We sell equipment to university labs that write their own robot software. They want a small wheeled robot base to carry their sensors about a building, so we need a design for one.

1. Volume: 100 a year.
2. Payload: 2 kg on a flat top deck. The labs' instrument plates take M4 screws on a 50.8 mm square grid.
3. Size: at most 400 mm wide, 480 mm long and 450 mm high with its aerial, in every position its parts take while it drives.
4. Mass: at most 8 kg without payload. One person carries it in one hand.
5. Turning: it turns round in a passage 800 mm wide without shunting.
6. Driving: at least 0.25 m/s on the level. With its payload it climbs a 1 in 12 ramp and crosses floor strips 3 mm high.
7. Running time: 4 hours on a charge, moving for half of that, from a 12 V supply.
8. Sensing: it measures the distance to a wall ahead from 0.5 to 8 m, feels a wall before its body meets it, and reports distance travelled in steps of 15 mm or finer.
9. Radio: it carries our standard data link. The case is 160 x 91 x 34 mm with a 116 mm whip aerial on top. It has a 9-pin serial socket and a 5.5 x 2.1 mm power socket, and draws 0.12 A at 12 V.
10. Access: the fuse, battery leads and circuit plugs can be reached without tools, and whatever opens stays open by itself.
11. Handling: it survives an 80 mm drop on to its wheels. Use is indoors and dry.
12. Making: we are a small sheet-metal and machining shop. We can't pay for moulds or dies, and one fitter assembles each robot with hand tools.

**Design reasoning**

**1. Loads from the brief**

I aim for a robot of 6 kg, but its pieces add up to about 6.8 kg, so I work with 8.8 kg or 86 N with payload. I aim for half of that, 43 N, on the driven wheel. With the payload on the front row of grid holes it is 86 N x 141 / 239 = 51 N.

- Ramp: 86 / 12 = 7 N, plus about 3 N of rolling drag, makes 10 N at the floor.
- 3 mm strip, 101.6 mm driven wheel: the load acts 17 mm from the strip's edge, so 51 N x 17 mm = 0.87 N m.
- Carrying: 86 N through one handle or strap.

**2. One wheel drives and steers**

The usual choice is two driven wheels and a castor. With 10 mm travel steps and a 288 mm track, one step of difference between the wheels is 2° of heading. A single steered wheel sets its heading directly, so I put one in front and two free 127 mm wheels behind.

The front wheel steers 90° each way. At full lock the robot turns about the middle of its rear axle, 239 mm behind the steering axis.

**3. The drive motor lies beside the wheel**

- The 12 V planetary gearmotor gives 1 N m rated, 2 N m peak and 55 rpm. That is 20 N at the floor and 0.29 m/s.
- An upright motor would stay inside the outline, but needs bevel gears and a housing. I lay the motor along the axle, on a one-sided fork sawn and milled from 100 x 50 x 5 aluminium angle. The wheel comes off with one nut.
- The price is reach: the motor's tags end 115.5 mm from the steering axis, and at one lock they point forward.
- A turned steel hub sits on the 8 mm shaft. At 2 N m its 3 mm cross pin carries 250 N at each shear plane, against 6.32 kN rated in double shear.
- A 32-slot disc on the hub gives 10 mm of travel a slot.

**4. Steering**

- The wheel's middle lies on the steering axis. Even if all tyre friction acted at the tread's edge, turning on the spot would need 0.8 x 51 N x 12.5 mm = 0.51 N m. The geared stepper gives 0.6 N m at 60°/s and holds 0.9 N m.
- One step is 7.5° / 50 = 0.15°. A pin on the fork presses a home switch near one lock, and meets a steel stop plate at 92° each way.
- The steel kingpin turns in two flanged 8 x 16 x 5 ball bearings, 16 mm between centres. The rated 20 N acts 132 mm below the lower one, which puts about 190 N on it.

**5. A sprung arm between two decks**

Three wheels stand on any floor, so the springs are there for shocks.

- The steering head sits on a horseshoe arm, pivoted at both sides 111 mm behind the steering axis.
- Four stainless springs of about 7 N/mm hold the arm from above and below. The upper pair is pressed 7 mm and the lower pair 4.5 mm. That leaves 35 N downward at the springs, or 31 N at the wheel; the arm's and fork's own weight makes up most of the rest.
- Travel is ±2°, nearly 4 mm at the wheel. Posts and caps inside the springs end it.
- The arm is 3 mm S355 steel. I estimate that rated thrust tilts the steering axis by 1.3°. Aluminium, a third as stiff, would nearly triple the part of this that comes from the arm.
- The rear wheels are unsprung. They run on steel sleeves bolted to 4 mm S355 legs.

**6. Battery, decks and lid**

- A sealed lead battery of 12 V, 7 Ah and 2.2 kg stands in the middle. The top deck's underside is 100.5 mm above the base plate, and the battery is 98 mm high over its tabs. I sink it 14 mm through the base in a tray, which leaves 12 mm between its strap and the deck for payload nuts.
- The deck has fifteen 4.5 mm holes on the 50.8 mm grid; the radio covers three, and its serial plug overhangs a fourth. A 9 mm hole at each side takes a hook of the carrying strap.
- The deck is also the lid. It hinges at the rear and is held by two thumb screws in front. The deck's weight needs 1.1 N m of friction to stay up, and a payload centred on the front row of grid holes makes that 1.1 + 20 N x 0.159 m = 4.3 N m. At each hinge five nested disc springs press a nylon washer with 1625 N, which gives about 5 N m in all. Two springs would give 2 N m, and hold a loaded lid only from about 50°.

**7. Sensing and wiring**

- An electrostatic sonar faces forward on the arm, so it keeps its heading while the wheel steers.
- Two spring-strip whiskers work microswitches under the base. Their tips stand nearly 7 mm ahead of the rubber edge.
- The controller sits behind the battery. Its drive bridge limits current to 2 A. Only the four switch leads share a plug size, so no other plug fits a wrong header. Another switch's plug in the stop button's header leaves the motors off until that switch is pressed; while it is, they can run, and the red button doesn't stop them. Its header needs a plug size of its own.
- The fork's loom leaves its clip close to the steering axis, so steering only bends it, though it may brush the tyre and wear through, so it needs a guard there. The 84 mm between its two clips reaches both locks.
- A 3.15 A fuse, the main switch and a charging socket sit in the rear panel. The fuse's knurled cap turns by hand; a slotted one may need a coin.
- Faulty software could send the robot into someone's legs, and the main switch is hard to reach from above. So a red stop button stands on the deck, beside the radio's left end, and cuts both motors' supply whatever the program does. After its release the controller waits for a new command. Payloads have to leave the button and the strap's two hook holes free.

**8. Making 100 a year**

- Decks, arm, brackets, legs, tray and strap are laser-cut, bent where needed and powder coated. No piece needs a mould or die of its own.
- Holes close to bends are drilled afterwards, so that bending can't pull them out of shape.
- Posts, caps, bushes, sleeves, hub, kingpin and housing are turned from bar.
- Wheels, motors, battery, sensors, switches, bearings, radio, carrying strap and fasteners are bought.

**9. Assembly and service**

1. Fit edge trims, axle legs, rear wheels and whisker switches to the base.
2. Add pivot brackets, tray and spring posts. The posts are tapped, so they stand fast before the springs go on.
3. Build the arm with its bearings, sonar and home switch. Lower it on to the lower springs, then fit pivots, upper springs and caps.
4. Build the fork with motor and wheel, slide its kingpin up by hand, and add clip, coupling and stepper.
5. Fit deck posts, controller, rear panel, battery and looms, then the lid with radio, stop button and handle.

For service, undo two thumb screws and lift the lid. Changing the battery takes tools for its strap.

**10. Check against the brief**

| Need | Verdict |
|---|---|
| 2 kg on M4 grid | Met: eleven holes stay free, and 20 N midway along the 192 mm from posts to hinge put about 2 MPa in the deck |
| 400 x 480 x 450 mm | Met: 361 wide, 368 high; 362 long with the wheel straight, 418 with the motor forward |
| 8 kg | About 6.8 kg estimated; to be weighed |
| One-hand carrying | Met with the strap. The handle takes the load, at 44 MPa in its 8 mm steel bar, but it is about 100 mm ahead of the centre of mass, so by the handle the robot hangs tail down at roughly 45°. A webbing strap with two snap hooks therefore comes in the box. It runs over the payload, hooks into the deck's sides 100 mm behind the handle, and is taken off for driving. A payload on the front row of grid holes moves the centre of mass 2 kg x 27 mm / 8.8 kg = 6 mm forward, about 50 mm below the hooks, which tilts the robot by 7°; balance to be tested |
| 800 mm passage | Met: 708 mm swept with the motor forward |
| 0.25 m/s | Met: 0.29 m/s at rated motor speed |
| Ramp and strips | Torque suffices: 0.5 and 0.87 N m of 1 N m. Grip and shock to be tested |
| 4 hours | Drive at 1 A half the time, stepper always on, electronics and radio: 1.3 A, or 5.4 h from 7 Ah before losses. At this rate the battery gives about 6 Ah, or 4.6 h; to be tested |
| Sonar 0.5 to 8 m | Within the sensor's range of 0.15 to 10.7 m; to be tested on the robot |
| Feel a wall first | Missed. The whiskers feel a wall first only going straight ahead at one that lies square. They fail at steeply slanted walls, when backing, and beyond about 21° of steer toward the lock that brings the motor forward, where the motor touches before the whiskers trip. A switched bumper all round, reaching past the motor at full lock, must replace the whiskers; its shape has to be fitted into 400 x 480 mm and still turn in the 800 mm passage |
| Travel steps | Met: 10 mm |
| Radio | Met: the 160 x 91 x 34 mm case is taped on, both its plugs fit, and its 0.12 A comes through a 0.5 A fuse |
| Access | The fuse's cap turns by hand, and at its 90° stop the lid's weight lies behind the hinge and keeps it open. Part-way its hold isn't shown: 5 N m of friction exceed the 4.3 N m of a loaded lid, which could otherwise drop on a hand, but 0.05 mm of creep in the nylon would take about a quarter of the springs' force. If it does, harder washers or a stay are needed. The lid moves stiffly: lifting it empty takes 6.1 N m / 0.26 m = 23 N at its front edge. Its hold, and the nylon washers under 1625 N / 58 mm² = 28 MPa, are to be tested |
| 80 mm drop | Not shown: the springs take under 0.5 J of 86 N x 80 mm = 6.9 J, so the load on stops, legs, steering bearings and motor shaft has to be worked out, then tested |
| Dry indoor use | Met: steel is painted, plated, blackened or stainless, except for bearings, motor shafts and the wheel key, which can stay bare in dry rooms |
| One fitter, hand tools | Not yet: clinch nuts, bearings and the whiskers' spot welds need a press and a welder, so the shop must fit them first |

Other weak spots:

- The whiskers cover only about 25 mm of width each, so a chair leg can pass between or outside them.
- At one lock the motor would lead in a spin on the spot, so the controller has to spin the robot only at the lock that turns the motor backward.
- There is no brake beyond gear friction, and the stop button only cuts the motors' supply. On a ramp the robot could still roll into someone's legs, so it needs a brake on the motor if its gears slip in a test at 7 N x 51 mm = 0.36 N m.

The model that follows has neither the bumper all round nor a brake, loom guard or separate stop plug, and it leaves out the carrying strap, which is bought. The bumper, the guard, the stop plug, the open sums and the test of the gears hold up its release.

design.py (build123d, millimetres) builds the pieces and their assembly, and ends with product, the parts list, where each made piece names the folder of its shop programs. Its other words: bodies: what moves as one, the first standing still; joins: how the copies of a body hold; joints: a tree, each at 0 in the pose drawn; stops: copies that meet at the end of a range; followers: pushed along until they touch; rolls: how it runs on the floor; springs: their two ends; cables: drawn only; order: each copy with the way it comes from, and how far; show: about six seconds of the product at work; along: threaded on before the wire is fixed; carries: the load of its use; yearly: how many are made in a year; spec: the ratings, loads, sizes and flows of such a product; drives: what moves each axis; tools: tool points with their payload. Part 1 of 3:

FILE: design.py
"""A tricycle research robot. The front wheel drives and steers, and hangs on a sprung swing arm."""
import math
from functools import cache

from build123d import *


INCH = 25.4
PLATE, PLATE_BEND = 3, 4  # thickness and inner bend radius of decks and brackets
THIN, THIN_BEND = 1.5, 1.5  # the same for the battery's tray and strap
CLEAR = {3: 3.4, 4: 4.5, 5: 5.5, 6: 6.6, 8: 9}  # ISO 273 clearance holes
SINK_D = 6.72  # ISO 10642 M3
CLINCH = {3: (4.2, 6.3, 1.5), 4: (5.4, 7.9, 2)}  # self-clinching nuts: hole, body and its height
GROMMETS = {6: (4, 9, 1.5), 8: (5.5, 11, 1.5), 12: (8, 16, 2), 20: (15, 25, 2)}  # by hole: bore, flange and its thickness
P_CLIP_D, P_CLIP_W, P_CLIP_T, P_CLIP_BEND, P_CLIP_HOLE, P_CLIP_REACH, P_CLIP_LEGS = 5, 10, 1.2, 1, 4.4, 10.5, 2.6  # nylon P-clip; reach: from screw to cable
PIN_D, PIN_WALL, PIN_SLOT = 3, 0.6, 0.36  # spring pins, ISO 8752
LEAD_IN, FINE_LEAD = 0.5, 0.3
PRESS, SLIP = 0.02, 0.04  # interference and clearance on a diameter
EDGE_R = 2
SIDES = (-1, 1)

# Levels: the underside of each plate
BASE_Z, ARM_Z, DECK_Z = 110.5, 141, 214
BASE_TOP, ARM_TOP, DECK_TOP = BASE_Z + PLATE, ARM_Z + PLATE, DECK_Z + PLATE

# Axes
KING_Y = -4 * INCH
STEER, STEER_STOP = -30, 92
PIVOT_Y, PIVOT_RISE = 9.5, (ARM_Z - BASE_TOP) / 2
PIVOT_Z = BASE_TOP + PIVOT_RISE
SWING = 2  # suspension travel each way
REAR_Y, TRACK = 137, 288
LID_Y, LID_Z, LID_OPEN = 133.5, DECK_Z - PIVOT_RISE, 90  # the top deck's hinge

# Base plate and edge trim
BASE_W, BASE_R = 14 * INCH, 6 * INCH
WING_Y, NOTCH_R = 75, 6
TAIL_W, TAIL_Y, TAIL_CHAMFER = 9 * INCH, 7 * INCH, 18
OPENING_D, MOUTH_W = 4 * INCH, 2 * INCH
TRIM_NOSE, TRIM_LIP, TRIM_H, TRIM_END_Y, TRIM_ARC = 2.6, 4, 6.5, 66, 89
BASE_SPARE_HOLES = [(103, 82), (90, 44)]
LEAD_HOLE, LEAD_HOLE_AT, LEAD_CLIP_AT = 12, (85, 84), (101, 12)  # for the whisker leads; a two-way plug passes
LOOM_HOLE, LOOM_HOLE_AT = 20, (-50, 131)  # for the fork's loom; its plug passes end first
BASE_CLIP_AT, BASE_CLIP_HEADING, BASE_CLIP_DROP = (63, -66), 15, 5  # holds that loom clear of the opening's edge

# Top deck
DECK_W, DECK_R = 12 * INCH, 5 * INCH
DECK_SHOULDER_Y, DECK_STEP_Y, DECK_STEP = 4 * INCH, 6.25 * INCH, 0.75 * INCH
GRID, GRID_HOLE, CENTRE_HOLE, SMALL_HOLE = 2 * INCH, 4.5, 6.5, 3.2
GRID_HOLES = [(i * GRID, (j - 0.5) * GRID) for i in range(-2, 3) for j in range(3)]
SPARE_HOLES = [(-2 * GRID, -63.5), (2 * GRID, -63.5), (0, -2 * GRID), (-116, 55.5), (-116, 118.5)]
SMALL_HOLES = [(s * x, y) for s in SIDES for x, y in ((139.5, 63.5), (139.5, 32), (37, -24.5), (16, -113))]
DECK_GROMMET_AT = (99, 105)  # for the radio's leads
POST_D = 10
POST_X, POST_Y, POST_THREAD = GRID, -58, 10
HANDLE_D, HANDLE_SPAN, HANDLE_RISE, HANDLE_BEND, HANDLE_Y, HANDLE_THREAD = 8, 4 * INCH, 30, 11, -98, 9
KNOB_D, KNOB_H, KNOB_L = 16, 3.5, 10
HOOK_HOLE, HOOK_AT = 9, (142, 2)  # for the carrying strap's hooks, in line with the centre of mass
HALT_AT, HALT_HOLE, HALT_D, HALT_L, HALT_NUT_H = (-120, 100), 16.2, 29, 28, 3.5  # stop button, M16

# Swing arm, pivots and springs
ARM_W = INCH
ARM_INNER_R = 3 * INCH
ARM_HOLE, ARM_HOLE_AT = 6.5, (115.5, -64)
EAR_W, EAR_FOOT, EAR_LOBE, EAR_CORNER, EAR_SCREW_X, EAR_PITCH = INCH, 20, 8, 8, 12, INCH / 2
BUSH_D, BUSH_BORE, BUSH_FLANGE_D, BUSH_FLANGE, BUSH_PLAY, END_PLAY = 8, 5.2, 12, 1.5, 0.06, 0.25
BUSH_L, EAR_X = PLATE + 2 * END_PLAY, DECK_W / 2
BRACKET_X = EAR_X + END_PLAY - BUSH_L - BUSH_FLANGE
SPRING_X, SPRING_Y = 3 * INCH, -3.5 * INCH
SPRING_D, SPRING_WIRE, SPRING_COILS, SPRING_FREE = INCH, 2.5, 4, 32
LOWER_SPRING_L, UPPER_SPRING_L = ARM_Z - BASE_TOP, 25
GUIDE_D, GUIDE_THREAD, NECK_D, NECK_HOLE, CAP_T = 18, 12, 10, 13, 1.5  # guides inside the springs
STOP_RUN = (PIVOT_Y - SPRING_Y + GUIDE_D / 2 - LEAD_IN) * math.tan(math.radians(SWING))
GUIDE_L, NECK_L, CAP_HUB = LOWER_SPRING_L - STOP_RUN, PLATE + 2 * STOP_RUN, UPPER_SPRING_L - STOP_RUN
CAP_Z = ARM_TOP + UPPER_SPRING_L

# Wheels and rear axles
FRONT_D, FRONT_W, FRONT_RIM_D, FRONT_RIBS = 4 * INCH, 25, 78, 6
REAR_D, REAR_W, REAR_RIM_D, REAR_RIBS, RIB_ANGLE = 5 * INCH, 32, 95, 3, 108
WHEEL_BORE, WHEEL_BOSS_D, WHEEL_PLAY = 12, 27, 0.3
LEG_T, LEG_BEND, LEG_FRONT_Y, LEG_BACK_Y = 4, 7.5, 94, 134  # the edges run straight through the bend
LEG_FOOT, LEG_END_R, LEG_KNEE_R = 36, 12, (10, 30)
LEG_KNEES = [(119, 87), (149, 86)]  # where the front and the back edge turn down to the axle
LEG_SCREW_X, LEG_SCREW_Y, LEG_DROP = 86, (101, 124), BASE_Z - REAR_D / 2
LEG_PIN_X, LEG_PIN_Y, LEG_PIN_L = 99, (99, 129), 10  # two pins in jig-drilled holes set each wheel's toe
COLLAR_D, COLLAR_L = 18, (TRACK - REAR_W - TAIL_W) / 2 - WHEEL_PLAY
JOURNAL_D, JOURNAL_L, SLEEVE_BORE = WHEEL_BORE - 0.15, REAR_W + 2 * WHEEL_PLAY, 8.2

# Fork, of angle 100 x 50 x 5
FORK_TOP, FORK_T, FORK_W, FORK_SPAN, FORK_END_R, FORK_CORNER, FORK_HEEL = 124, 5, 42, 50, 18.5, 6, 4
FORK_X = -27.5  # outside of the leg
FORK_DROP = FORK_TOP - FRONT_D / 2
SENSOR_SCREW_Z, FORK_GROMMET, FORK_GROMMET_AT = (88, 99), 8, (-13, 113)
FORK_CLIP_AT, FORK_CLIP_HEADING = (-2, -15.5), 35  # holds the loom up under the fork's top, and lets it go near the steering axis
HOME_PIN_L, HOME_PIN_R, HOME_PIN_TOP = 22, 18, ARM_Z - 0.5

# Drive: gearmotor, hub and encoder, along the axle from the wheel's middle
GEARBOX_D, GEARBOX_L, CAN_D, CAN_L, END_CAP_L = 32, 36, 36, 44, 5
MOTOR_BOSS_D, MOTOR_PCD, MOTOR_SHAFT_D, MOTOR_SHAFT_L, CROSS_HOLE, CROSS_PIN_L = 16, 26, 8, 20, 6, 24  # the cross hole from the shaft's end
TIES_AT = (55, 70)  # from the gearbox's face
HUB_SPIGOT_D, HUB_SPIGOT_L, HUB_FLANGE_D, HUB_FLANGE_L, HUB_SEAT_L = 14, 7, 28, 8.5, 21
HUB_THREAD_D, HUB_THREAD_L, HUB_RELIEF_D, HUB_RELIEF_L, HUB_BORE_L, HUB_SEAT_D = 10, 15.5, 7.7, 2.65, 17, WHEEL_BORE - SLIP
HUB_START, HUB_PIN_Z = FORK_X + MOTOR_SHAFT_L - HUB_BORE_L, HUB_BORE_L - CROSS_HOLE  # the bore's floor seats on the shaft's end
HUB_SHOULDER = HUB_SPIGOT_L + HUB_FLANGE_L
HUB_SEAT_END = HUB_SHOULDER + HUB_SEAT_L
HUB_L = HUB_SEAT_END + HUB_THREAD_L
KEY_W, KEY_L, KEY_DEEP, KEY_Z = 4, 14, 2.5, HUB_SHOULDER + 12  # DIN 6885 A
DISC_D, DISC_T, DISC_SLOTS, DISC_SLOT_R, DISC_SLOT_L, DISC_SLOT_W, DISC_SCREW_R = 42, 1, 32, 18, 4, 1.8, 10.5
SENSOR_L, SENSOR_W, SENSOR_H, SENSOR_GAP, SENSOR_FLANGE, SENSOR_BEAM, SENSOR_WASHER = 16, 12, 9, 3, 3, 2.5, 0.8

# Steering: kingpin, bearings F688, coupling and geared stepper
KING_D, KING_L, KING_PILOT_D, KING_PILOT_L, KING_FLANGE_D, KING_FLANGE, KING_PCD = 8, 34, 8, 3, 24, 4, 17
RING_D, KING_SHOULDER, KING_FLAT, KING_FLAT_L = 10.5, 2, 3.5, 5.5
BEARING_D, BEARING_W, BEARING_FLANGE_D, BEARING_FLANGE, BEARING_SPAN = 16, 5, 18, 1.1, 21
BEARING_Z = FORK_TOP + KING_FLANGE + KING_SHOULDER
HOUSING_D, HOUSING_FLANGE_D, HOUSING_FLANGE, HOUSING_PCD, HOUSING_HOLE = 20, 33, 3, 26.5, 20.3
SPACER_D, SPACER_BORE, SPACER_NECK, SPACER_L = 15.5, 8.6, 2, BEARING_SPAN - 2 * BEARING_W
KING_SEAT_D, HOUSING_BORE = KING_D - 0.02, BEARING_D - 0.01
GROOVE_D, GROOVE_W, E_CLIP_D, E_CLIP_T, E_CLIP_GAP = 6, 0.9, 12, 0.7, 5.26  # DIN 6799
GROOVE_Z = KING_FLANGE + KING_SHOULDER + BEARING_SPAN
HOUSING_BELOW = ARM_TOP - BEARING_Z - BEARING_FLANGE
HOUSING_ABOVE = BEARING_SPAN - 2 * BEARING_FLANGE - HOUSING_BELOW
COUPLING_D, COUPLING_L, COUPLING_SEAT, COUPLING_SETS = 16, 15, 6, (3.8, 11.2)
COUPLING_Z = FORK_TOP + KING_L - COUPLING_SEAT
STEPPER_D, STEPPER_GEARS, STEPPER_L, STEPPER_OFFSET, STEPPER_PITCH, STEPPER_EAR = 42, 15, 37, 12, 49.5, 1.5
STEPPER_SHAFT_D, STEPPER_SHAFT_L, STEPPER_FLAT, STEPPER_PLUG_ANGLE, STANDOFF_L = 6, 10, 2.5, -62, 25
STEPPER_Y, STEPPER_Z = KING_Y + STEPPER_OFFSET, ARM_TOP + STANDOFF_L

# V3 microswitches (holes 22.2 x 10.3) and whiskers
V3_L, V3_H, V3_T, V3_HOLES = 27.8, 15.9, 10.3, [(-11.1, -5.15), (11.1, 5.15)]
V3_PLUNGER, V3_FREE, V3_TRAVEL, V3_HINGE, V3_LEVER, V3_TILT, V3_SWING = -9.1, 10.75, 2.2, (-11.5, 8.2), 15, 6.9, 6.8
V3_COMMON, V3_OPEN = (10, -11.5), (22, -1.5)  # tips of the tabs
TAB_L, TAB_W, TAB_T, TERMINAL_NECK, TERMINAL_L = 9, 4.8, 0.5, 5, 16
HOME_PRESS = 1.7  # at the stop: the switch trips at 1.2 and bottoms at 2.2
STOP_W, STOP_BORE, STOP_HOLE_EDGE = 21, 15.5, 5  # the stop plate reaches so far from the steering axis
STOP_Y = HOME_PIN_R * math.cos(math.radians(STEER_STOP)) - PIN_D / 2
HOME_AT = (HOME_PIN_R - V3_PLUNGER, KING_Y + STOP_Y - V3_FREE + HOME_PRESS)
HOME_Z = ARM_Z - PLATE - V3_T
BUMP_AT, BUMP_TURN = (69, -127), 174
WHISKER_T, WHISKER_W, WHISKER_BEND, WHISKER_START = 0.5, 4.5, 2, (3, 0.9)
# Length and heading of each straight. The tip stands nearly 7 ahead of the trim and trips its switch after about 4; the strip flexes for the rest.
WHISKER_RUNS = [(11, 0), (24, 58), (25, 7), (6, -83)]

# Sonar
SONAR_W, SONAR_H, SONAR_FOOT, SONAR_BEND, SONAR_Y = 46, 2.5 * INCH, 17.5, 2.5, -129.5
SONAR_AXIS, SONAR_GROMMET, SONAR_GROMMET_AT = 35, 6, (9, 12)
SONAR_SCREWS, SONAR_HOLES = [(-18.5, 7), (18.5, 46.5)], [(0, 57.5), (18.5, 60), (-18.5, 17.5)]
STUD_D, STUD_L = 3, 12  # self-clinching
RANGER_W, RANGER_H, RANGER_Z, RANGER_GAP, RANGER_PLUG_AT = 45, 57, 3.5, 3, (-12, 53)
FOOT_SCREW_X, FOOT_SCREW_Y = HOME_AT[0] + V3_HOLES[0][0], HOME_AT[1] + V3_HOLES[0][1]

# Battery PS-1270: 94 high and 98 over its tabs, each within 2
BATTERY_L, BATTERY_W, BATTERY_H, BATTERY_OVER_TABS, BATTERY_PLAY, BATTERY_TAB_Y, BATTERY_TAB_T = 151, 65, 94, 98, 1, 22.5, 0.8
BATTERY_TAB_Z = BATTERY_OVER_TABS - BATTERY_TAB_T / 2
TRAY_DEEP = 14  # sinks it through the base, which leaves 12 under the top deck for a payload's nuts
BATTERY_Z = BASE_TOP - TRAY_DEEP
TRAY_IN, TRAY_OUT, TRAY_SCREW_X, TRAY_SCREW_Y, WINDOW_L = BATTERY_L / 2 + BATTERY_PLAY, 96, 88, 24, 160
TRAY_OPENING, TRAY_OPENING_X = (50, 45, 8), 40  # length, width and corner of the floor's two openings
STRAP_W = INCH
PAD_T, PAD_L, PAD_X, PAD_GAP = 10, 30, 57, 7  # the foam pads are squeezed by 30 %, and by 10 and 50 % on the lowest and highest battery
STRAP_H = BATTERY_H + PAD_GAP - TRAY_DEEP

# Rear panel and lid hinge
LID_EAR_X, LID_EAR_W, LID_EAR_FOOT, LID_SCREW_X = 104, 18, 32, (77.5, 90)
# At each ear five nested disc springs press with 1625 N on a nylon washer: about 5 N m of friction in all, against 4.3 N m of the deck's and payload's weight.
FRICTION_D, FRICTION_T, LID_WASHER_D, LID_WASHER_T = 14, 1, 15, 1
CONE_D, CONE_BORE, CONE_T, CONE_H, CONE_PRESS, CONES = 10, 5.2, 0.5, 0.75, 0.19, 5  # DIN 2093 A, pressed by a quarter turn of the locknut
PANEL_X, PANEL_Y = LID_EAR_X - PLATE - FRICTION_T - BUSH_FLANGE, LID_Y + PIVOT_RISE
PANEL_H, PANEL_FOOT, PANEL_FOOT_W, CHEEK_R, PANEL_SCREW_X, PANEL_SCREW_Y = 73, 24, 180, 6.5, (-81, -27, 27, 81), 163
CHEEK_REACH, CHEEK_FOOT, CHEEK_FOOT_W = 40, 21, 30
TOGGLE_AT, FUSE_AT, CHARGE_AT, PANEL_HOLE, PANEL_FLATS, PANEL_NUT_H = (12, 32), (72, 39), (-72, 39), 12.2, 11.2, 4.3
TOGGLE_CASE, TOGGLE_BUSH, TOGGLE_PIVOT, TOGGLE_LEVER, TOGGLE_TILT = (29, 17.5, 20), 12, 7.8, 18.7, 13
TOGGLE_TABS, TOGGLE_TAB_L = (-9.5, 0), 8

# Controller board and its headers
BOARD_T, BOARD_CORNER, BOARD_HOLE, PIN_HOLE = 1.6, 4, 3.2, 1.7
BOARD_L, BOARD_W, BOARD_Y, BOARD_LIFT = 150, 85, 85, 10
BOARD_HOLES = [(s * 70, t * 37.5) for s in SIDES for t in SIDES]
BOARD_TOP = BASE_TOP + BOARD_LIFT + BOARD_T
XH_PITCH, VH_PITCH, HEADER_H, PLUG_H = 2.5, 3.96, 7, 10
# Ways, and x, y, turn. Only the four switches share a size, so no other plug fits a wrong header.
SOCKETS = {"left whisker": (2, (-67, -1, 90)), "right whisker": (2, (54, -35, 0)), "home": (2, (42, -35, 0)), "stop": (2, (-56, 8, 90)), "serial": (3, (40, 35, 0)), "radio": (4, (67, 2, 90)),
           "sonar": (5, (-67, 18, 90)), "stepper": (6, (67, -20, 90)), "fork": (7, (-67, -20, 90))}
WAYS = {2: "Two-way", 3: "Three-way", 4: "Four-way", 5: "Five-way", 6: "Six-way", 7: "Seven-way"}
POWER_AT = (67, 19, 90)
JOINER_AT, JOINER_TURN, JOINER_L, JOINER_W, BARE_L = (-104, 10), 8, 34, 12, 12

# Radio link, bought complete; places from the middle of its case
RADIO_AT, RADIO_L, RADIO_W, RADIO_HALF, RADIO_CORNER, RADIO_EDGE, SEAM, RADIO_WALL = (6, 81), 160, 91, 17, 7, 3.5, 0.5, 2.5
TAPE_L, TAPE_W, TAPE_T, TAPE_X = 70, 25, 1, 28
RADIO_SEAM_Z = DECK_TOP + TAPE_T + RADIO_HALF
TRIMMER_D, TRIMMER_AT = 2, (24.5, 5.5)  # a small hole in its left end
LABEL_L, LABEL_W, LABEL_DEEP, ESCUTCHEON_L, ESCUTCHEON_X = 130, 71, 0.5, 30, 48
LAMP_X, LAMP_D = 26.5, 3
GREEN_LAMPS = [(LAMP_X, 5.5)]
SIGNAL_LAMPS = [(50, -2), (58, -2)]
RED_LAMPS = [(LAMP_X, y) for y in (21.5, 13.5, -12.5, -20.5)] + SIGNAL_LAMPS
SLIDES, SLIDE_SLOT = [(37, 9), (37, -21)], (4.4, 8)
AERIAL_AT, AERIAL_L, FERRULE_D, FERRULE_L = (-68.5, 33), 118.5, 6, 11.5
DSUB_Y, DSUB_L, DSUB_H, DSUB_PITCH, JACK_Y, JACK_W, JACK_H, JACK_Z = -5, 31, 12.5, 25, 25, 9, 11, 6.5  # DE-9; barrel 5.5 x 2.1
DSUB_DEEP, JACK_DEEP = 12.5, 14.5

UP, DOWN = (Align.CENTER, Align.CENTER, Align.MIN), (Align.CENTER, Align.CENTER, Align.MAX)


def polar(radius, *angles):
    return [(radius * math.cos(math.radians(a)), radius * math.sin(math.radians(a))) for a in angles]


def mirrored(half):
    """A whole outline from its right half."""
    return half + [(-x, y) for x, y in reversed(half)]


def corners(shape, *points):
    return [shape.vertices().sort_by_distance((*p, 0))[0] for p in points]


def rims(part, d, *levels):
    """The round edges of diameter d at these heights."""
    return [e for e in part.edges().filter_by(GeomType.CIRCLE) if abs(2 * e.radius - d) < 1e-3 and any(abs(e.arc_center.Z - z) < 1e-3 for z in levels)]


def folded(points, t, bend):
    """Section of a bent strip: one face runs through the points, the metal lies on its left."""
    line = [Vector(*p) for p in points]
    left = [Vector(0, 0, 1).cross(b - a).normalized() for a, b in zip(line, line[1:])]
    other = [p + (m + n) * (t / (1 + m.dot(n))) for p, m, n in zip(line, left[:1] + left, left + left[-1:])]
    with BuildSketch() as section:
        with BuildLine():
            Polyline(*line, *reversed(other), close=True)
        make_face()
        for p, q, m, n in zip(line[1:], other[1:], left, left[1:]):
            inner, outer = (q, p) if m.cross(n).Z > 0 else (p, q)
            fillet(corners(section, (inner.X, inner.Y)), bend)
            fillet(corners(section, (outer.X, outer.Y)), bend + t)
    return section.sketch


def turned_about(at, turn, points):
    return [((p := (Location((*at, 0), turn) * Pos(*q)).position).X, p.Y) for q in points]


KING_SCREWS = polar(KING_PCD / 2, 90, 210, 330)
HOUSING_SCREWS = polar(HOUSING_PCD / 2, 60, 180, 300)
MOTOR_SCREWS = polar(MOTOR_PCD / 2, 45, 135, 225, 315)
DISC_SCREWS = polar(DISC_SCREW_R, 0, 180)
HOME_SCREWS = turned_about(HOME_AT, 0, V3_HOLES)
BUMP_SCREWS = mirrored(turned_about(BUMP_AT, BUMP_TURN, V3_HOLES))
EAR_HOLES = [(EAR_SCREW_X, s * EAR_PITCH / 2) for s in SIDES]
EAR_SCREWS = mirrored([(EAR_X - x, PIVOT_Y + y) for x, y in EAR_HOLES])
BRACKET_SCREWS = mirrored([(BRACKET_X - x, PIVOT_Y + y) for x, y in EAR_HOLES])
LEAD_HOLES = mirrored([LEAD_HOLE_AT])
LEG_HOLES = [(TAIL_W / 2 - LEG_SCREW_X, y - REAR_Y) for y in LEG_SCREW_Y]
LEG_PIN_HOLES = [(TAIL_W / 2 - LEG_PIN_X, y - REAR_Y) for y in LEG_PIN_Y]
LEG_SCREWS, CHEEK_SCREWS = (mirrored([(LEG_SCREW_X, y)]) for y in LEG_SCREW_Y)  # the rear pair also holds the rear panel's cheeks
LEG_PINS = mirrored([(LEG_PIN_X, y) for y in LEG_PIN_Y])
TRAY_SCREWS = mirrored([(TRAY_SCREW_X, s * TRAY_SCREW_Y) for s in SIDES])
STRAP_SCREWS = mirrored([(TRAY_SCREW_X, 0)])
PANEL_SCREWS = [(x, PANEL_SCREW_Y) for x in PANEL_SCREW_X]
PANEL_HOLES = [(x, y - PANEL_Y) for x, y in PANEL_SCREWS + CHEEK_SCREWS]
LID_EAR_HOLES = [(LID_EAR_X - x, 0) for x in LID_SCREW_X]
LID_SCREWS = mirrored([(x, LID_Y) for x in LID_SCREW_X])
BOARD_SCREWS = [(x, BOARD_Y + y) for x, y in BOARD_HOLES]
SPRING_POSTS = mirrored([(SPRING_X, SPRING_Y)])
DECK_POSTS = mirrored([(POST_X, POST_Y)])
HANDLE_SCREWS = mirrored([(HANDLE_SPAN / 2, HANDLE_Y)])
STANDOFFS = mirrored([(STEPPER_PITCH / 2, STEPPER_Y)])
FRAME_SCREWS = BRACKET_SCREWS + PANEL_SCREWS
FOOT_NUT_AT, FOOT_STUD_AT = mirrored([(FOOT_SCREW_X, FOOT_SCREW_Y - SONAR_Y)])  # the flush stud leaves room for a socket on the ranging nut
ARM_TAPS = {3: [(x, KING_Y + y) for x, y in HOUSING_SCREWS]}
DECK_TAPS = {3: LID_SCREWS}


# ---------------------------------------------------------------- plates and brackets

def make_base_plate():
    with BuildPart() as plate:
        with BuildSketch() as outline:
            tail = [(TAIL_W / 2, TAIL_Y - TAIL_CHAMFER), (TAIL_W / 2 - TAIL_CHAMFER, TAIL_Y)]
            Polygon(*mirrored([(BASE_W / 2, -BASE_R), (BASE_W / 2, WING_Y), (TAIL_W / 2, WING_Y), *tail]), align=None)
            fillet(outline.vertices().group_by(Axis.Y)[0], BASE_R)
            fillet(corners(outline, *mirrored([(TAIL_W / 2, WING_Y), *tail])), NOTCH_R)
            with Locations((0, KING_Y)):  # opening for the steered wheel
                Circle(OPENING_D / 2, mode=Mode.SUBTRACT)
                Rectangle(MOUTH_W, OPENING_D, align=(Align.CENTER, Align.MAX), mode=Mode.SUBTRACT)
            throat = KING_Y - math.sqrt(OPENING_D ** 2 - MOUTH_W ** 2) / 2
            fillet(corners(outline, *mirrored([(MOUTH_W / 2, -BASE_R), (MOUTH_W / 2, throat), (BASE_W / 2, WING_Y)])), EDGE_R)
            RectangleRounded(WINDOW_L, BATTERY_W + 2 * BATTERY_PLAY, EDGE_R / 2, mode=Mode.SUBTRACT)  # for the battery's tray
            for d, places in ((CLEAR[6], SPRING_POSTS), (CLEAR[5], STRAP_SCREWS), (CLEAR[3], BUMP_SCREWS + BOARD_SCREWS), (PIN_D, LEG_PINS),
                              (CLEAR[4], DECK_POSTS + LEG_SCREWS + CHEEK_SCREWS + FRAME_SCREWS + TRAY_SCREWS + [BASE_CLIP_AT]),
                              (SMALL_HOLE, mirrored(BASE_SPARE_HOLES)), (LEAD_HOLE, LEAD_HOLES), (LOOM_HOLE, [LOOM_HOLE_AT])):
                with Locations(*places):
                    Circle(d / 2, mode=Mode.SUBTRACT)
        extrude(amount=PLATE)
    return plate.part


def make_swing_arm():
    """Of steel: the drive's rated 20 N at the floor twist it by 1.3 degrees."""
    back = PIVOT_Y + EAR_W / 2
    with BuildPart() as arm:
        with BuildSketch() as outline:
            outer, inner = (DECK_W / 2, -DECK_R), (DECK_W / 2 - ARM_W, -ARM_INNER_R)
            Polygon(*mirrored([outer, (outer[0], back), (inner[0], back), inner]), align=None)
            fillet(corners(outline, *mirrored([outer])), DECK_R)
            fillet(corners(outline, *mirrored([inner])), ARM_INNER_R)
            fillet(outline.vertices().group_by(Axis.Y)[-1], EDGE_R / 2)
            for d, places in ((HOUSING_HOLE, [(0, KING_Y)]), (NECK_HOLE, SPRING_POSTS), (ARM_HOLE, mirrored([ARM_HOLE_AT])), (CLEAR[4], EAR_SCREWS),
                              (CLEAR[3], STANDOFFS + HOME_SCREWS + [(-FOOT_SCREW_X, FOOT_SCREW_Y)]), *ARM_TAPS.items()):
                with Locations(*places):
                    Circle(d / 2, mode=Mode.SUBTRACT)
        extrude(amount=PLATE)
    return arm.part


def make_top_deck():
    step_x = DECK_W / 2 - (DECK_STEP_Y - DECK_SHOULDER_Y)
    back = [(DECK_W / 2, DECK_SHOULDER_Y), (step_x, DECK_STEP_Y), (step_x - DECK_STEP, DECK_STEP_Y), (step_x - 2 * DECK_STEP, DECK_STEP_Y + DECK_STEP)]
    with BuildPart() as deck:
        with BuildSketch() as outline:
            Polygon(*mirrored([(DECK_W / 2, -DECK_R), *back]), align=None)
            fillet(outline.vertices().group_by(Axis.Y)[0], DECK_R)
            fillet(corners(outline, *mirrored(back)), EDGE_R)
            for d, places in ((GRID_HOLE, GRID_HOLES + SPARE_HOLES), (CENTRE_HOLE, [(0, 0)]), (SMALL_HOLE, SMALL_HOLES), (CLEAR[4], DECK_POSTS + HANDLE_SCREWS),
                              (LOOM_HOLE, [DECK_GROMMET_AT]), (HOOK_HOLE, mirrored([HOOK_AT])), (HALT_HOLE, [HALT_AT]), *DECK_TAPS.items()):
                with Locations(*places):
                    Circle(d / 2, mode=Mode.SUBTRACT)
        extrude(amount=PLATE)
    return deck.part


def pivot_angle(width, foot, holes, hole_d, pivot_d):
    """An angle with its heel on the Y axis: the foot runs along X, the leg stands along Z and carries a pivot."""
    with BuildPart() as angle:
        with BuildSketch(Plane.XZ):
            add(folded([(0, PIVOT_RISE + EAR_LOBE), (0, 0), (foot, 0)], PLATE, PLATE_BEND))
        extrude(amount=width / 2, both=True)
        fillet(angle.edges().filter_by(Axis.X).group_by(Axis.Z)[-1], EAR_CORNER)
        fillet(angle.edges().filter_by(Axis.Z).group_by(Axis.X)[-1], EDGE_R)
        with Locations(*holes):
            Hole(hole_d / 2)
        with Locations(Plane.YZ * Pos(0, PIVOT_RISE, PLATE)):
            if pivot_d == BUSH_D:
                CounterSinkHole(pivot_d / 2, pivot_d / 2 + FINE_LEAD, PLATE, 90)
            else:
                Hole(pivot_d / 2)
    return angle.part


@cache
def make_pivot_bracket():
    return pivot_angle(EAR_W, EAR_FOOT, EAR_HOLES, CLEAR[4], BUSH_BORE)


def make_swing_ear():
    return pivot_angle(EAR_W, EAR_FOOT, EAR_HOLES, CLINCH[4][0], BUSH_D)


def make_lid_ear():
    return pivot_angle(LID_EAR_W, LID_EAR_FOOT, LID_EAR_HOLES, CLEAR[3], BUSH_D)


@cache
def make_left_axle_leg():
    """The heel lies on the Y axis, over the axle; the leg trails down and back from the foot."""
    front, back, zone = LEG_FRONT_Y - REAR_Y, LEG_BACK_Y - REAR_Y, LEG_T + LEG_BEND
    knees = [(y - REAR_Y, z - BASE_Z) for y, z in LEG_KNEES]
    with BuildPart() as leg:
        with BuildSketch(Plane.XZ.offset(-front)):
            add(folded([(LEG_FOOT, 0), (0, 0), (0, -zone - 1)], LEG_T, LEG_BEND))
        extrude(amount=front - back)
        fillet(leg.edges().filter_by(Axis.Z).group_by(Axis.X)[-1], EDGE_R)
        with BuildSketch(Plane.YZ) as side:
            Polygon((front, -zone - 1), knees[0], (-LEG_END_R, -LEG_DROP), (LEG_END_R, -LEG_DROP), knees[1], (back, -zone - 1), align=None)
            for knee, radius in zip(knees, LEG_KNEE_R):
                fillet(corners(side, knee), radius)
            with Locations((0, -LEG_DROP)):
                Circle(LEG_END_R)
                Circle(SLEEVE_BORE / 2, mode=Mode.SUBTRACT)
        extrude(amount=LEG_T)
        for d, places in ((CLEAR[4], LEG_HOLES), (PIN_D, LEG_PIN_HOLES)):
            with Locations(*places):
                Hole(d / 2)
    return leg.part


def make_right_axle_leg():
    with BuildPart() as leg:
        add(mirror(make_left_axle_leg(), Plane.YZ, mode=Mode.PRIVATE))
    return leg.part


def make_battery_tray():
    """Hangs by its flanges, which lie on XY, in the base plate's window; the window's edges hold the battery fore and aft."""
    with BuildPart() as tray:
        with BuildSketch(Plane.XZ):
            add(folded(mirrored([(TRAY_OUT, THIN), (TRAY_IN, THIN), (TRAY_IN, -TRAY_DEEP)]), THIN, THIN_BEND))
        extrude(amount=BATTERY_W / 2, both=True)
        ends = tray.edges().filter_by(Axis.Z).group_by(Axis.X)
        fillet(ends[0] + ends[-1], EDGE_R)
        for d, places in ((CLEAR[4], TRAY_SCREWS), (CLEAR[5], STRAP_SCREWS)):
            with Locations(*places):
                Hole(d / 2)
        with BuildSketch(Plane.XY.offset(-TRAY_DEEP)):
            with GridLocations(2 * TRAY_OPENING_X, 0, 2, 1):
                RectangleRounded(*TRAY_OPENING)
        extrude(amount=-THIN, mode=Mode.SUBTRACT)
    return tray.part


def make_battery_strap():
    with BuildPart() as strap:
        with BuildSketch(Plane.XZ):
            add(folded(mirrored([(-TRAY_OUT, 0), (-TRAY_IN, 0), (-TRAY_IN, STRAP_H - THIN)]), THIN, THIN_BEND))
        extrude(amount=STRAP_W / 2, both=True)
        ends = strap.edges().filter_by(Axis.Z).group_by(Axis.X)
        fillet(ends[0] + ends[-1], 2 * EDGE_R)
        with Locations(*STRAP_SCREWS):
            Hole(CLEAR[5] / 2)
    return strap.part


@cache
def make_battery_pad():
    with BuildPart() as pad:
        with BuildSketch():
            RectangleRounded(PAD_L, STRAP_W - 2, EDGE_R)
        extrude(amount=PAD_T)
    return pad.part


def make_rear_panel():
    """The web's back face lies on XZ, and its foot points back. The cheeks carry the lid's pivots, and brace the web on feet of their own."""
    zone, rise = PLATE + PLATE_BEND, LID_Z - BASE_TOP
    reach = PIVOT_RISE + CHEEK_R
    with BuildPart() as panel:
        with BuildSketch(Plane.XY.offset(zone)):
            add(folded(mirrored([(PANEL_X, -reach), (PANEL_X, 0)]), PLATE, PLATE_BEND))
        extrude(amount=PANEL_H - zone)
        with BuildSketch(Plane.YZ.offset(PANEL_X - PLATE), Plane.YZ.offset(-PANEL_X)):
            with Locations((-PIVOT_RISE, rise)):
                Circle(CHEEK_R)
                Rectangle(2 * CHEEK_R, rise - PANEL_H, align=(Align.CENTER, Align.MAX))
                Circle(BUSH_BORE / 2, mode=Mode.SUBTRACT)
            Polygon((-reach, PANEL_H), (-CHEEK_REACH, 3 * zone), (-CHEEK_REACH, zone), (-reach, zone), align=None)
        extrude(amount=PLATE)
        with BuildSketch(Plane.XZ.offset(CHEEK_REACH - CHEEK_FOOT_W)):
            add(folded([(PANEL_X - CHEEK_FOOT, 0), (PANEL_X, 0), (PANEL_X, zone + 1)], PLATE, PLATE_BEND))
            mirror(about=Plane.YZ)
        extrude(amount=CHEEK_FOOT_W)
        with BuildSketch(Plane.YZ):
            add(folded([(-PLATE, zone + 1), (-PLATE, 0), (PANEL_FOOT, 0)], PLATE, PLATE_BEND))
        extrude(amount=PANEL_FOOT_W / 2, both=True)
        fillet(panel.edges().filter_by(Axis.Z).group_by(Axis.Y)[-1], EDGE_R)
        with Locations(*PANEL_HOLES):
            Hole(CLEAR[4] / 2)
        with BuildSketch(Plane.XZ):
            with Locations(FUSE_AT, CHARGE_AT):
                add(flatted(PANEL_HOLE, PANEL_FLATS))
            with Locations(TOGGLE_AT):
                Circle(PANEL_HOLE / 2)
        extrude(amount=PLATE, mode=Mode.SUBTRACT)
    return panel.part


def flatted(d, flats):
    with BuildSketch() as shape:
        Circle(d / 2)
        Rectangle(2 * d, flats, mode=Mode.INTERSECT)
    return shape.sketch


def make_sonar_plate():
    with BuildPart() as plate:
        with BuildSketch(Plane.YZ):
            add(folded([(0, SONAR_H), (0, 0), (SONAR_FOOT, 0)], THIN, SONAR_BEND))
        extrude(amount=SONAR_W / 2, both=True)
        fillet(plate.edges().filter_by(Axis.Y).group_by(Axis.Z)[-1], EDGE_R / 2)
        with Locations((0, KING_Y - SONAR_Y)):
            Hole(HOUSING_FLANGE_D / 2 + 0.5)  # clears the bearing housing
        for d, place in ((CLINCH[3][0], FOOT_NUT_AT), (STUD_D, FOOT_STUD_AT)):
            with Locations(place):
                Hole(d / 2)
        with BuildSketch(Plane.XZ):
            for d, places in ((CLEAR[3], SONAR_SCREWS), (SMALL_HOLE, SONAR_HOLES), (SONAR_GROMMET, [SONAR_GROMMET_AT])):
                with Locations(*places):
                    Circle(d / 2)
        extrude(amount=-THIN, mode=Mode.SUBTRACT)
    return plate.part


def make_stop_plate():
    """About the steering axis. The home pin meets its back edge at either lock; the home switch lies on it, on the same screws."""
    screws = [(x, y - KING_Y) for x, y in HOME_SCREWS + [(-FOOT_SCREW_X, FOOT_SCREW_Y)]]
    end, back = (c + STOP_HOLE_EDGE for c in screws[1])
    with BuildPart() as plate:
        with BuildSketch() as outline:
            Polygon((-STOP_W, -STOP_W), (end, -STOP_W), (end, back), (end - 2 * STOP_HOLE_EDGE, back), (STOP_W + STOP_HOLE_EDGE, STOP_Y), (-STOP_W, STOP_Y), align=None)
            fillet(corners(outline, (-STOP_W, -STOP_W), (end, -STOP_W), (end, back)), EDGE_R)
            Circle(STOP_BORE, mode=Mode.SUBTRACT)
            with Locations(*screws):
                Circle(SMALL_HOLE / 2, mode=Mode.SUBTRACT)
        extrude(amount=PLATE)
    return plate.part


@cache
def make_whisker():
    """From the lever's hinge, with the lever along X."""
    points = [WHISKER_START]
    for length, heading in WHISKER_RUNS:
        points += turned_about(points[-1], heading, [(length, 0)])
    with BuildPart() as whisker:
        with BuildSketch():
            add(folded(points, WHISKER_T, WHISKER_BEND))
        extrude(amount=WHISKER_W / 2, both=True)
    return whisker.part


def make_encoder_disc():
    with BuildPart() as disc:
        with BuildSketch():
            Circle(DISC_D / 2)
            Circle(HUB_SPIGOT_D / 2 + 0.1, mode=Mode.SUBTRACT)
            with PolarLocations(DISC_SLOT_R, DISC_SLOTS):
                SlotOverall(DISC_SLOT_L, DISC_SLOT_W, mode=Mode.SUBTRACT)
            with Locations(*DISC_SCREWS):
                Circle(CLEAR[3] / 2, mode=Mode.SUBTRACT)
        extrude(amount=DISC_T)
    return disc.part


def make_handle():
    with BuildPart() as handle:
        with BuildLine(Plane.XZ) as path:
            FilletPolyline(*mirrored([(HANDLE_SPAN / 2, 0), (HANDLE_SPAN / 2, HANDLE_RISE)]), radius=HANDLE_BEND)
        with BuildSketch():
            with Locations((HANDLE_SPAN / 2, 0)):
                Circle(HANDLE_D / 2)
        sweep(path=path.line)
        with Locations(*mirrored([(HANDLE_SPAN / 2, 0)])):
            Cylinder(2, HANDLE_THREAD, align=UP, mode=Mode.SUBTRACT)  # M4
    return handle.part


# ---------------------------------------------------------------- turned and milled pieces

@cache
def make_deck_post():
    length = DECK_Z - BASE_TOP
    with BuildPart() as post:
        Cylinder(POST_D / 2, length, align=UP)
        chamfer(post.edges().filter_by(GeomType.CIRCLE), LEAD_IN)
        with Locations((0, 0, 0), (0, 0, length - POST_THREAD)):
            Cylinder(2, POST_THREAD, align=UP, mode=Mode.SUBTRACT)  # M4
    return post.part


@cache
def make_spring_post():
    """Guides the lower spring; its shoulder ends the arm's travel. Its foot is tapped, so that post and bolt stand fast on the base before the springs go on."""
    with BuildPart() as post:
        Cylinder(GUIDE_D / 2, GUIDE_L, align=UP)
        Cylinder(NECK_D / 2, GUIDE_L + NECK_L, align=UP)
        chamfer(rims(post, GUIDE_D, GUIDE_L) + rims(post, NECK_D, GUIDE_L + NECK_L), LEAD_IN)
        Hole(3)  # M6
        with Locations((0, 0, GUIDE_L + NECK_L)):
            Hole(CLEAR[6] / 2, GUIDE_L + NECK_L - GUIDE_THREAD)
    return post.part


@cache
def make_spring_cap():
    """The hub, along Z, guides the upper spring and ends the arm's travel."""
    with BuildPart() as cap:
        Cylinder(SPRING_D / 2, CAP_T, align=DOWN)
        Cylinder(GUIDE_D / 2, CAP_HUB, align=UP)
        chamfer(rims(cap, GUIDE_D, CAP_HUB), LEAD_IN)
        Hole(CLEAR[6] / 2)
    return cap.part


def coil(length):
    with BuildPart() as spring:
        Cylinder(SPRING_D / 2, length, align=UP)
        Hole(SPRING_D / 2 - SPRING_WIRE)
    return spring.part


@cache
def make_lower_spring():
    return coil(LOWER_SPRING_L)


@cache
def make_upper_spring():
    return coil(UPPER_SPRING_L)


def make_pivot_bush():
    with BuildPart() as bush:
        Cylinder(BUSH_FLANGE_D / 2, BUSH_FLANGE, align=DOWN)
        Cylinder((BUSH_D - BUSH_PLAY) / 2, BUSH_L, align=UP)
        chamfer(rims(bush, BUSH_D - BUSH_PLAY, BUSH_L), FINE_LEAD)
        Hole(BUSH_BORE / 2)
    return bush.part


@cache
def make_axle_sleeve():
    with BuildPart() as sleeve:
        Cylinder(COLLAR_D / 2, COLLAR_L, align=DOWN)
        Cylinder(JOURNAL_D / 2, JOURNAL_L, align=UP)
        chamfer(rims(sleeve, JOURNAL_D, JOURNAL_L) + rims(sleeve, COLLAR_D, 0), FINE_LEAD)
        Hole(SLEEVE_BORE / 2)
    return sleeve.part


def make_fork():
    """The origin lies on top, on the steering axis."""
    with BuildPart() as fork:
        with BuildSketch(Plane.YZ.offset(FORK_X)):
            with Locations((0, -FORK_DROP)):
                Circle(FORK_END_R)
            Polygon(*mirrored([(FORK_END_R, -FORK_DROP), (FORK_W / 2, -FORK_DROP / 2), (FORK_W / 2, 0)]), align=None)
        extrude(amount=FORK_T)
        with Locations((FORK_X, 0, 0)):
            Box(FORK_SPAN, FORK_W, FORK_T, align=(Align.MIN, Align.CENTER, Align.MAX))
        fillet(fork.edges().filter_by(Axis.Z).group_by(Axis.X)[-1], FORK_CORNER)
        fillet(fork.edges().filter_by(Axis.Y).group_by(Axis.Z)[-1].sort_by(Axis.X)[0], FORK_HEEL)
        for d, place in ((KING_PILOT_D, (0, 0)), (PIN_D, (0, HOME_PIN_R)), (4, FORK_CLIP_AT)):  # the last is tapped M4
            with Locations(place):
                Hole(d / 2, FORK_T)
        with Locations(*[Location((x, y, -FORK_T), (180, 0, 0)) for x, y in KING_SCREWS]):
            CounterSinkHole(CLEAR[3] / 2, SINK_D / 2, FORK_T, 90)
        chamfer(rims(fork, KING_PILOT_D, 0), FINE_LEAD)
        inside = Plane.YZ.offset(FORK_X + FORK_T)
        with Locations(inside * Pos(0, -FORK_DROP)):
            Hole(MOTOR_BOSS_D / 2, FORK_T)
            with Locations(*MOTOR_SCREWS):
                CounterSinkHole(CLEAR[3] / 2, SINK_D / 2, FORK_T, 90)
        with Locations(*[inside * Pos(0, z - FORK_TOP) for z in SENSOR_SCREW_Z]):
            Hole(CLEAR[3] / 2, FORK_T)
        with Locations(inside * Pos(FORK_GROMMET_AT[0], FORK_GROMMET_AT[1] - FORK_TOP)):
            Hole(FORK_GROMMET / 2, FORK_T)
    return fork.part


def make_kingpin():
    with BuildPart() as pin:
        Cylinder((KING_PILOT_D - SLIP) / 2, KING_PILOT_L, align=DOWN)
        Cylinder(KING_FLANGE_D / 2, KING_FLANGE, align=UP)
        Cylinder(RING_D / 2, KING_FLANGE + KING_SHOULDER, align=UP)
        Cylinder(KING_SEAT_D / 2, KING_L, align=UP)  # tolerance f6: it slides into both inner rings by hand
        chamfer(rims(pin, KING_SEAT_D, KING_L) + rims(pin, KING_PILOT_D - SLIP, -KING_PILOT_L) + rims(pin, KING_FLANGE_D, KING_FLANGE), LEAD_IN)
        with BuildSketch(Plane.XY.offset(GROOVE_Z)):  # for the E-clip, which holds the fork when the robot is lifted
            Circle(KING_D)
            Circle(GROOVE_D / 2, mode=Mode.SUBTRACT)
        extrude(amount=GROOVE_W, mode=Mode.SUBTRACT)
        with Locations((0, KING_FLAT, KING_L)):  # flat for the set screw
            Box(KING_D, KING_D, KING_FLAT_L, align=(Align.CENTER, Align.MIN, Align.MAX), mode=Mode.SUBTRACT)
        with Locations(*KING_SCREWS):
            Hole(1.5)  # M3
    return pin.part


def make_bearing_housing():
    with BuildPart() as housing:
        Cylinder(HOUSING_D / 2, HOUSING_BELOW, align=DOWN)
        Cylinder(HOUSING_D / 2, HOUSING_ABOVE, align=UP)
        Cylinder(HOUSING_FLANGE_D / 2, HOUSING_FLANGE, align=UP)
        Hole(HOUSING_BORE / 2)  # tolerance M7, for both outer rings
        chamfer(rims(housing, HOUSING_D, -HOUSING_BELOW, HOUSING_ABOVE), LEAD_IN)
        chamfer(rims(housing, HOUSING_BORE, -HOUSING_BELOW, HOUSING_ABOVE), FINE_LEAD)
        with Locations(*HOUSING_SCREWS):
            Hole(SMALL_HOLE / 2)
    return housing.part


def make_bearing_spacer():
    """Stands between the inner rings; its collar keeps it in line in the housing until the kingpin is in."""
    with BuildPart() as spacer:
        Cylinder(RING_D / 2, SPACER_L, align=UP)
        with Locations((0, 0, SPACER_L / 2)):
            Cylinder(SPACER_D / 2, SPACER_L - 2 * SPACER_NECK)
        Hole(SPACER_BORE / 2)
    return spacer.part


def make_coupling():
    with BuildPart() as coupling:
        Cylinder(COUPLING_D / 2, COUPLING_L, align=UP)
        Hole(STEPPER_SHAFT_D / 2)
        Cylinder(KING_D / 2, COUPLING_SEAT, align=UP, mode=Mode.SUBTRACT)  # seats on the kingpin's end
        chamfer(rims(coupling, COUPLING_D, 0, COUPLING_L) + rims(coupling, KING_D, 0) + rims(coupling, STEPPER_SHAFT_D, COUPLING_L), FINE_LEAD)
        with Locations(*[Location((0, 0, z), (-90, 0, 0)) for z in COUPLING_SETS]):
            Cylinder(2, COUPLING_D, align=UP, mode=Mode.SUBTRACT)  # M4 set screws
    return coupling.part


def make_drive_hub():
    with BuildPart() as hub:
        with BuildSketch(Plane.XZ):
            steps = ((HUB_SPIGOT_D, 0, HUB_SPIGOT_L), (HUB_FLANGE_D, HUB_SPIGOT_L, HUB_SHOULDER), (HUB_SEAT_D, HUB_SHOULDER, HUB_SEAT_END),
                     (HUB_RELIEF_D, HUB_SEAT_END, HUB_SEAT_END + HUB_RELIEF_L), (HUB_THREAD_D, HUB_SEAT_END + HUB_RELIEF_L, HUB_L))
            Polygon((0, 0), *[(d / 2, z) for d, *ends in steps for z in ends], (0, HUB_L), align=None)
        revolve(axis=Axis.Z)
        Cylinder(MOTOR_SHAFT_D / 2, HUB_BORE_L, align=UP, mode=Mode.SUBTRACT)  # tolerance H7
        chamfer(rims(hub, HUB_THREAD_D, HUB_L), 1)
        chamfer(rims(hub, HUB_SEAT_D, HUB_SEAT_END) + rims(hub, HUB_SPIGOT_D, 0) + rims(hub, MOTOR_SHAFT_D, 0) + rims(hub, HUB_FLANGE_D, HUB_SHOULDER), LEAD_IN)
        with Locations(Plane.XZ * Pos(0, HUB_PIN_Z)):
            Hole(PIN_D / 2)  # for the cross pin
        with Locations(*DISC_SCREWS):
            Hole(1.5)  # M3
        with BuildSketch(Plane.YZ.offset(WHEEL_BORE / 2 - KEY_DEEP)):
            with Locations((0, KEY_Z)):
                SlotOverall(KEY_L, KEY_W, rotation=90)
        extrude(amount=KEY_W, mode=Mode.SUBTRACT)
    return hub.part


# ---------------------------------------------------------------- circuit board

def make_controller_board():
    with BuildPart() as board:
        with BuildSketch():
            RectangleRounded(BOARD_L, BOARD_W, BOARD_CORNER)
            with Locations(*BOARD_HOLES):
                Circle(BOARD_HOLE / 2, mode=Mode.SUBTRACT)
            with Locations(*turned_about(POWER_AT[:2], POWER_AT[2], [(s * VH_PITCH / 2, 0) for s in SIDES])):  # of the power connector
                Circle(PIN_HOLE / 2, mode=Mode.SUBTRACT)
        extrude(amount=BOARD_T)
    return board.part


# ---------------------------------------------------------------- bought units

@cache
def tyre(d, width, rim_d):
    with BuildPart() as tread:
        with BuildSketch(Plane.XZ) as section:
            with BuildLine():
                shoulders = [(d / 2 - width / 11, s * width / 2) for s in SIDES]
                ThreePointArc(shoulders[0], (d / 2, 0), shoulders[1])
                Polyline(shoulders[1], (rim_d / 2, width / 2), (rim_d / 2, -width / 2), shoulders[0])
            make_face()
            fillet(corners(section, *shoulders), width / 4)
        revolve(axis=Axis.Z)
    return tread.part


@cache
def wheel_centre(rim_d, width, ribs, boss_from):
    with BuildPart() as centre:
        Cylinder(rim_d / 2, width)
        with Locations((0, 0, width / 2), Location((0, 0, -width / 2), (180, 0, 0))):
            Cone(rim_d / 2 - 6, rim_d / 2 - 3, width / 2 - 3, align=DOWN, mode=Mode.SUBTRACT)
        with PolarLocations(0, ribs):
            Box(rim_d / 2 - 2, 2.5, width - 9, align=(Align.MIN, Align.CENTER, Align.CENTER))
        with Locations((0, 0, boss_from)):
            Cylinder(WHEEL_BOSS_D / 2, width / 2 - boss_from, align=UP)
        Hole(WHEEL_BORE / 2)
        chamfer(rims(centre, WHEEL_BORE, boss_from, width / 2), LEAD_IN)
    return centre.part


def make_front_centre():
    with BuildPart() as centre:
        add(wheel_centre(FRONT_RIM_D, FRONT_W, FRONT_RIBS, HUB_START + HUB_SHOULDER))
        Box(WHEEL_BORE / 2 + 1.8, KEY_W, FRONT_W, align=(Align.MIN, Align.CENTER, Align.CENTER), mode=Mode.SUBTRACT)  # DIN 6885 keyway
    return centre.part


def make_edge_trim():
    """Rubber channel as it lies on the base plate, about the centre of the front radius."""
    with BuildPart() as trim:
        with BuildSketch(Plane.XZ) as section:
            with Locations((BASE_R - TRIM_LIP, 0)):
                Rectangle(TRIM_LIP + TRIM_NOSE, TRIM_H, align=(Align.MIN, Align.CENTER))
                fillet(section.vertices().group_by(Axis.X)[-1], TRIM_NOSE)
                Rectangle(TRIM_LIP, PLATE, align=(Align.MIN, Align.CENTER), mode=Mode.SUBTRACT)
        revolve(axis=-Axis.Z, revolution_arc=TRIM_ARC)
        extrude(Plane.XZ * section.sketch_local, -TRIM_END_Y)
    return trim.part

def make_gearbox():
    with BuildPart() as gearbox:
        Cylinder(GEARBOX_D / 2, GEARBOX_L, align=DOWN)
        Cylinder((MOTOR_BOSS_D - SLIP) / 2, 2, align=UP)
        chamfer(rims(gearbox, MOTOR_BOSS_D - SLIP, 2), LEAD_IN)
        with BuildSketch(Plane.XY.offset(-GEARBOX_L + 3), Plane.XY.offset(-GEARBOX_L + 10)):  # seams of the ring gear
            Circle(GEARBOX_D / 2)
            Circle(GEARBOX_D / 2 - 0.4, mode=Mode.SUBTRACT)
        extrude(amount=0.7, mode=Mode.SUBTRACT)
        with Locations((0, 0, -GEARBOX_L)):
            Cylinder(CAN_D / 2, CAN_L, align=DOWN)
        fillet(rims(gearbox, CAN_D, -GEARBOX_L), 1.5)
        Hole(MOTOR_SHAFT_D / 2 + 0.03, 10)
        with Locations(*MOTOR_SCREWS):
            Hole(1.5, 6)
    return gearbox.part


def make_brush_cap():
    with BuildPart() as cap:
        Cylinder(CAN_D / 2 - 1.5, END_CAP_L, align=DOWN)
        fillet(cap.edges().group_by(Axis.Z)[0], 1.5)
        with Locations(*[(-11, s * 4, -END_CAP_L) for s in SIDES]):  # solder tags
            Box(2.8, 0.5, 3, align=DOWN)
    return cap.part


def make_drive_shaft():
    with BuildPart() as shaft:
        with Locations((0, 0, MOTOR_SHAFT_L)):
            Cylinder(MOTOR_SHAFT_D / 2 - 0.005, MOTOR_SHAFT_L + 9.9, align=DOWN)  # tolerance g6
        chamfer(shaft.edges().group_by(Axis.Z)[-1], FINE_LEAD)
        with Locations(Plane.XZ * Pos(0, MOTOR_SHAFT_L - CROSS_HOLE)):
            Hole(PIN_D / 2)
    return shaft.part


def make_stepper_shaft():
    with BuildPart() as shaft:
        with Locations((0, 0, STEPPER_SHAFT_L)):
            Cylinder(STEPPER_SHAFT_D / 2, STEPPER_SHAFT_L + 7.9, align=DOWN)
        chamfer(rims(shaft, STEPPER_SHAFT_D, STEPPER_SHAFT_L), FINE_LEAD)
        with Locations((STEPPER_FLAT, 0, STEPPER_SHAFT_L)):
            Box(STEPPER_SHAFT_D, STEPPER_SHAFT_D, 7.5, align=(Align.MIN, Align.CENTER, Align.MAX), mode=Mode.SUBTRACT)
    return shaft.part


@cache
def make_cable_tie():
    """Round the motor's can and its two leads, which lie toward -X."""
    with BuildPart() as tie:
        with BuildSketch():
            for grow, mode in ((1, Mode.ADD), (0, Mode.SUBTRACT)):
                Circle(CAN_D / 2 + grow, mode=mode)
                with Locations((-CAN_D / 2, 0)):
                    RectangleRounded(4.4 + 2 * grow, 5.4 + 2 * grow, 0.5 + grow, mode=mode)
            with Locations(Rot(0, 0, -35) * Pos(CAN_D / 2 + 2.5, 0)):
                Rectangle(4, 4.5)
        extrude(amount=1.3, both=True)
    return tie.part


def make_interrupter():
    """Stands on the fork's leg at z = 0; the slot opens toward the axle, at the origin, along +X."""
    nose, top = DISC_SLOT_R - SENSOR_BEAM, SENSOR_SCREW_Z[1] - FRONT_D / 2 + 5
    with BuildPart() as sensor:
        with Locations((-nose, 0)):
            Box(SENSOR_L, SENSOR_W, SENSOR_H, align=(Align.MAX, Align.CENTER, Align.MIN))
            Box(top - nose, SENSOR_W, SENSOR_FLANGE, align=(Align.MAX, Align.CENTER, Align.MIN))
        with Locations((0, 0, SENSOR_H / 2)):
            Box(DISC_D + SENSOR_GAP, SENSOR_W, SENSOR_GAP, mode=Mode.SUBTRACT)
        with Locations(*[(FRONT_D / 2 - z, 0) for z in SENSOR_SCREW_Z]):
            Hole(SMALL_HOLE / 2)
    return sensor.part


def make_stepper():
    """The ears lie on z = 0 and the shaft points down, at the origin."""
    with BuildPart() as stepper:
        with Locations((0, STEPPER_OFFSET)):
            Cylinder(STEPPER_D / 2, STEPPER_GEARS, align=UP)
            Cylinder(STEPPER_D / 2 - 1, STEPPER_L, align=UP)
        chamfer(rims(stepper, STEPPER_D, STEPPER_GEARS), 0.6)
        fillet(rims(stepper, STEPPER_D - 2, STEPPER_L), 1.5)
        with BuildSketch():
            with Locations((0, STEPPER_OFFSET)):
                SlotCenterToCenter(STEPPER_PITCH, 8)
                with GridLocations(STEPPER_PITCH, 0, 2, 1):
                    Circle(CLEAR[3] / 2, mode=Mode.SUBTRACT)
        extrude(amount=STEPPER_EAR)
        Cylinder(5, 1.5, align=DOWN)
        Hole(STEPPER_SHAFT_D / 2 + 0.03, 8)
    return stepper.part


def make_stepper_outlet():
    with BuildPart() as outlet:
        with Locations((STEPPER_D / 2, 0)):
            Box(7, 9, 10)
        Cylinder(STEPPER_D / 2 - 1, 10, mode=Mode.SUBTRACT)
    return outlet.part


@cache
def make_outer_ring():
    with BuildPart() as ring:
        Cylinder(BEARING_D / 2, BEARING_W, align=UP)
        Cylinder(BEARING_FLANGE_D / 2, BEARING_FLANGE, align=UP)
        chamfer(rims(ring, BEARING_D, BEARING_W), FINE_LEAD)
        Hole(RING_D / 2 + 0.1)
        with Locations((0, 0, 0), (0, 0, BEARING_W)):  # the shields lie below the faces
            Cylinder(BEARING_D / 2 - 1.2, 0.6, mode=Mode.SUBTRACT)
    return ring.part


@cache
def make_inner_ring():
    with BuildPart() as ring:
        add(tube(RING_D, KING_D, BEARING_W))
        chamfer(rims(ring, KING_D, 0, BEARING_W), FINE_LEAD)
    return ring.part


@cache
def tube(d, bore, length):
    with BuildPart() as ring:
        Cylinder(d / 2, length, align=UP)
        Hole(bore / 2)
    return ring.part


@cache
def microswitch(lever):
    mid = V3_T / 2
    with BuildPart() as body:
        with BuildSketch():
            RectangleRounded(V3_L, V3_H, 1)
            with Locations(*V3_HOLES):
                Circle(1.55, mode=Mode.SUBTRACT)
        extrude(amount=V3_T)
        with Locations(*[(V3_OPEN[0], y, mid) for y in (V3_OPEN[1], 4.5)], (*V3_COMMON, mid)):
            Box(TAB_L, TAB_T, TAB_W, align=(Align.MAX, Align.CENTER, Align.CENTER))
        with Locations((V3_COMMON[0] - TAB_L, V3_COMMON[1], mid)):
            Box(TAB_T, 4, TAB_W, align=(Align.MIN, Align.MIN, Align.CENTER))
        if lever:
            with Locations(*[(*V3_HINGE, z) for z in (1.2, V3_T - 1.2)]):
                Box(3, 2, 2.4)
            with Locations((*V3_HINGE, mid)):
                Cylinder(0.8, V3_T - 2, mode=Mode.SUBTRACT)
        else:
            with Locations(Location((V3_PLUNGER, V3_H / 2, mid), (90, 0, 0))):
                Cylinder(1.7, 11.6, mode=Mode.SUBTRACT)
    return body.part


@cache
def make_switch_lever():
    with BuildPart() as lever:
        Cylinder(0.7, V3_T - 2.2)
        with Locations((0, WHISKER_START[1])):
            Box(V3_LEVER, 0.5, WHISKER_W, align=(Align.MIN, Align.MAX, Align.CENTER))
    return lever.part
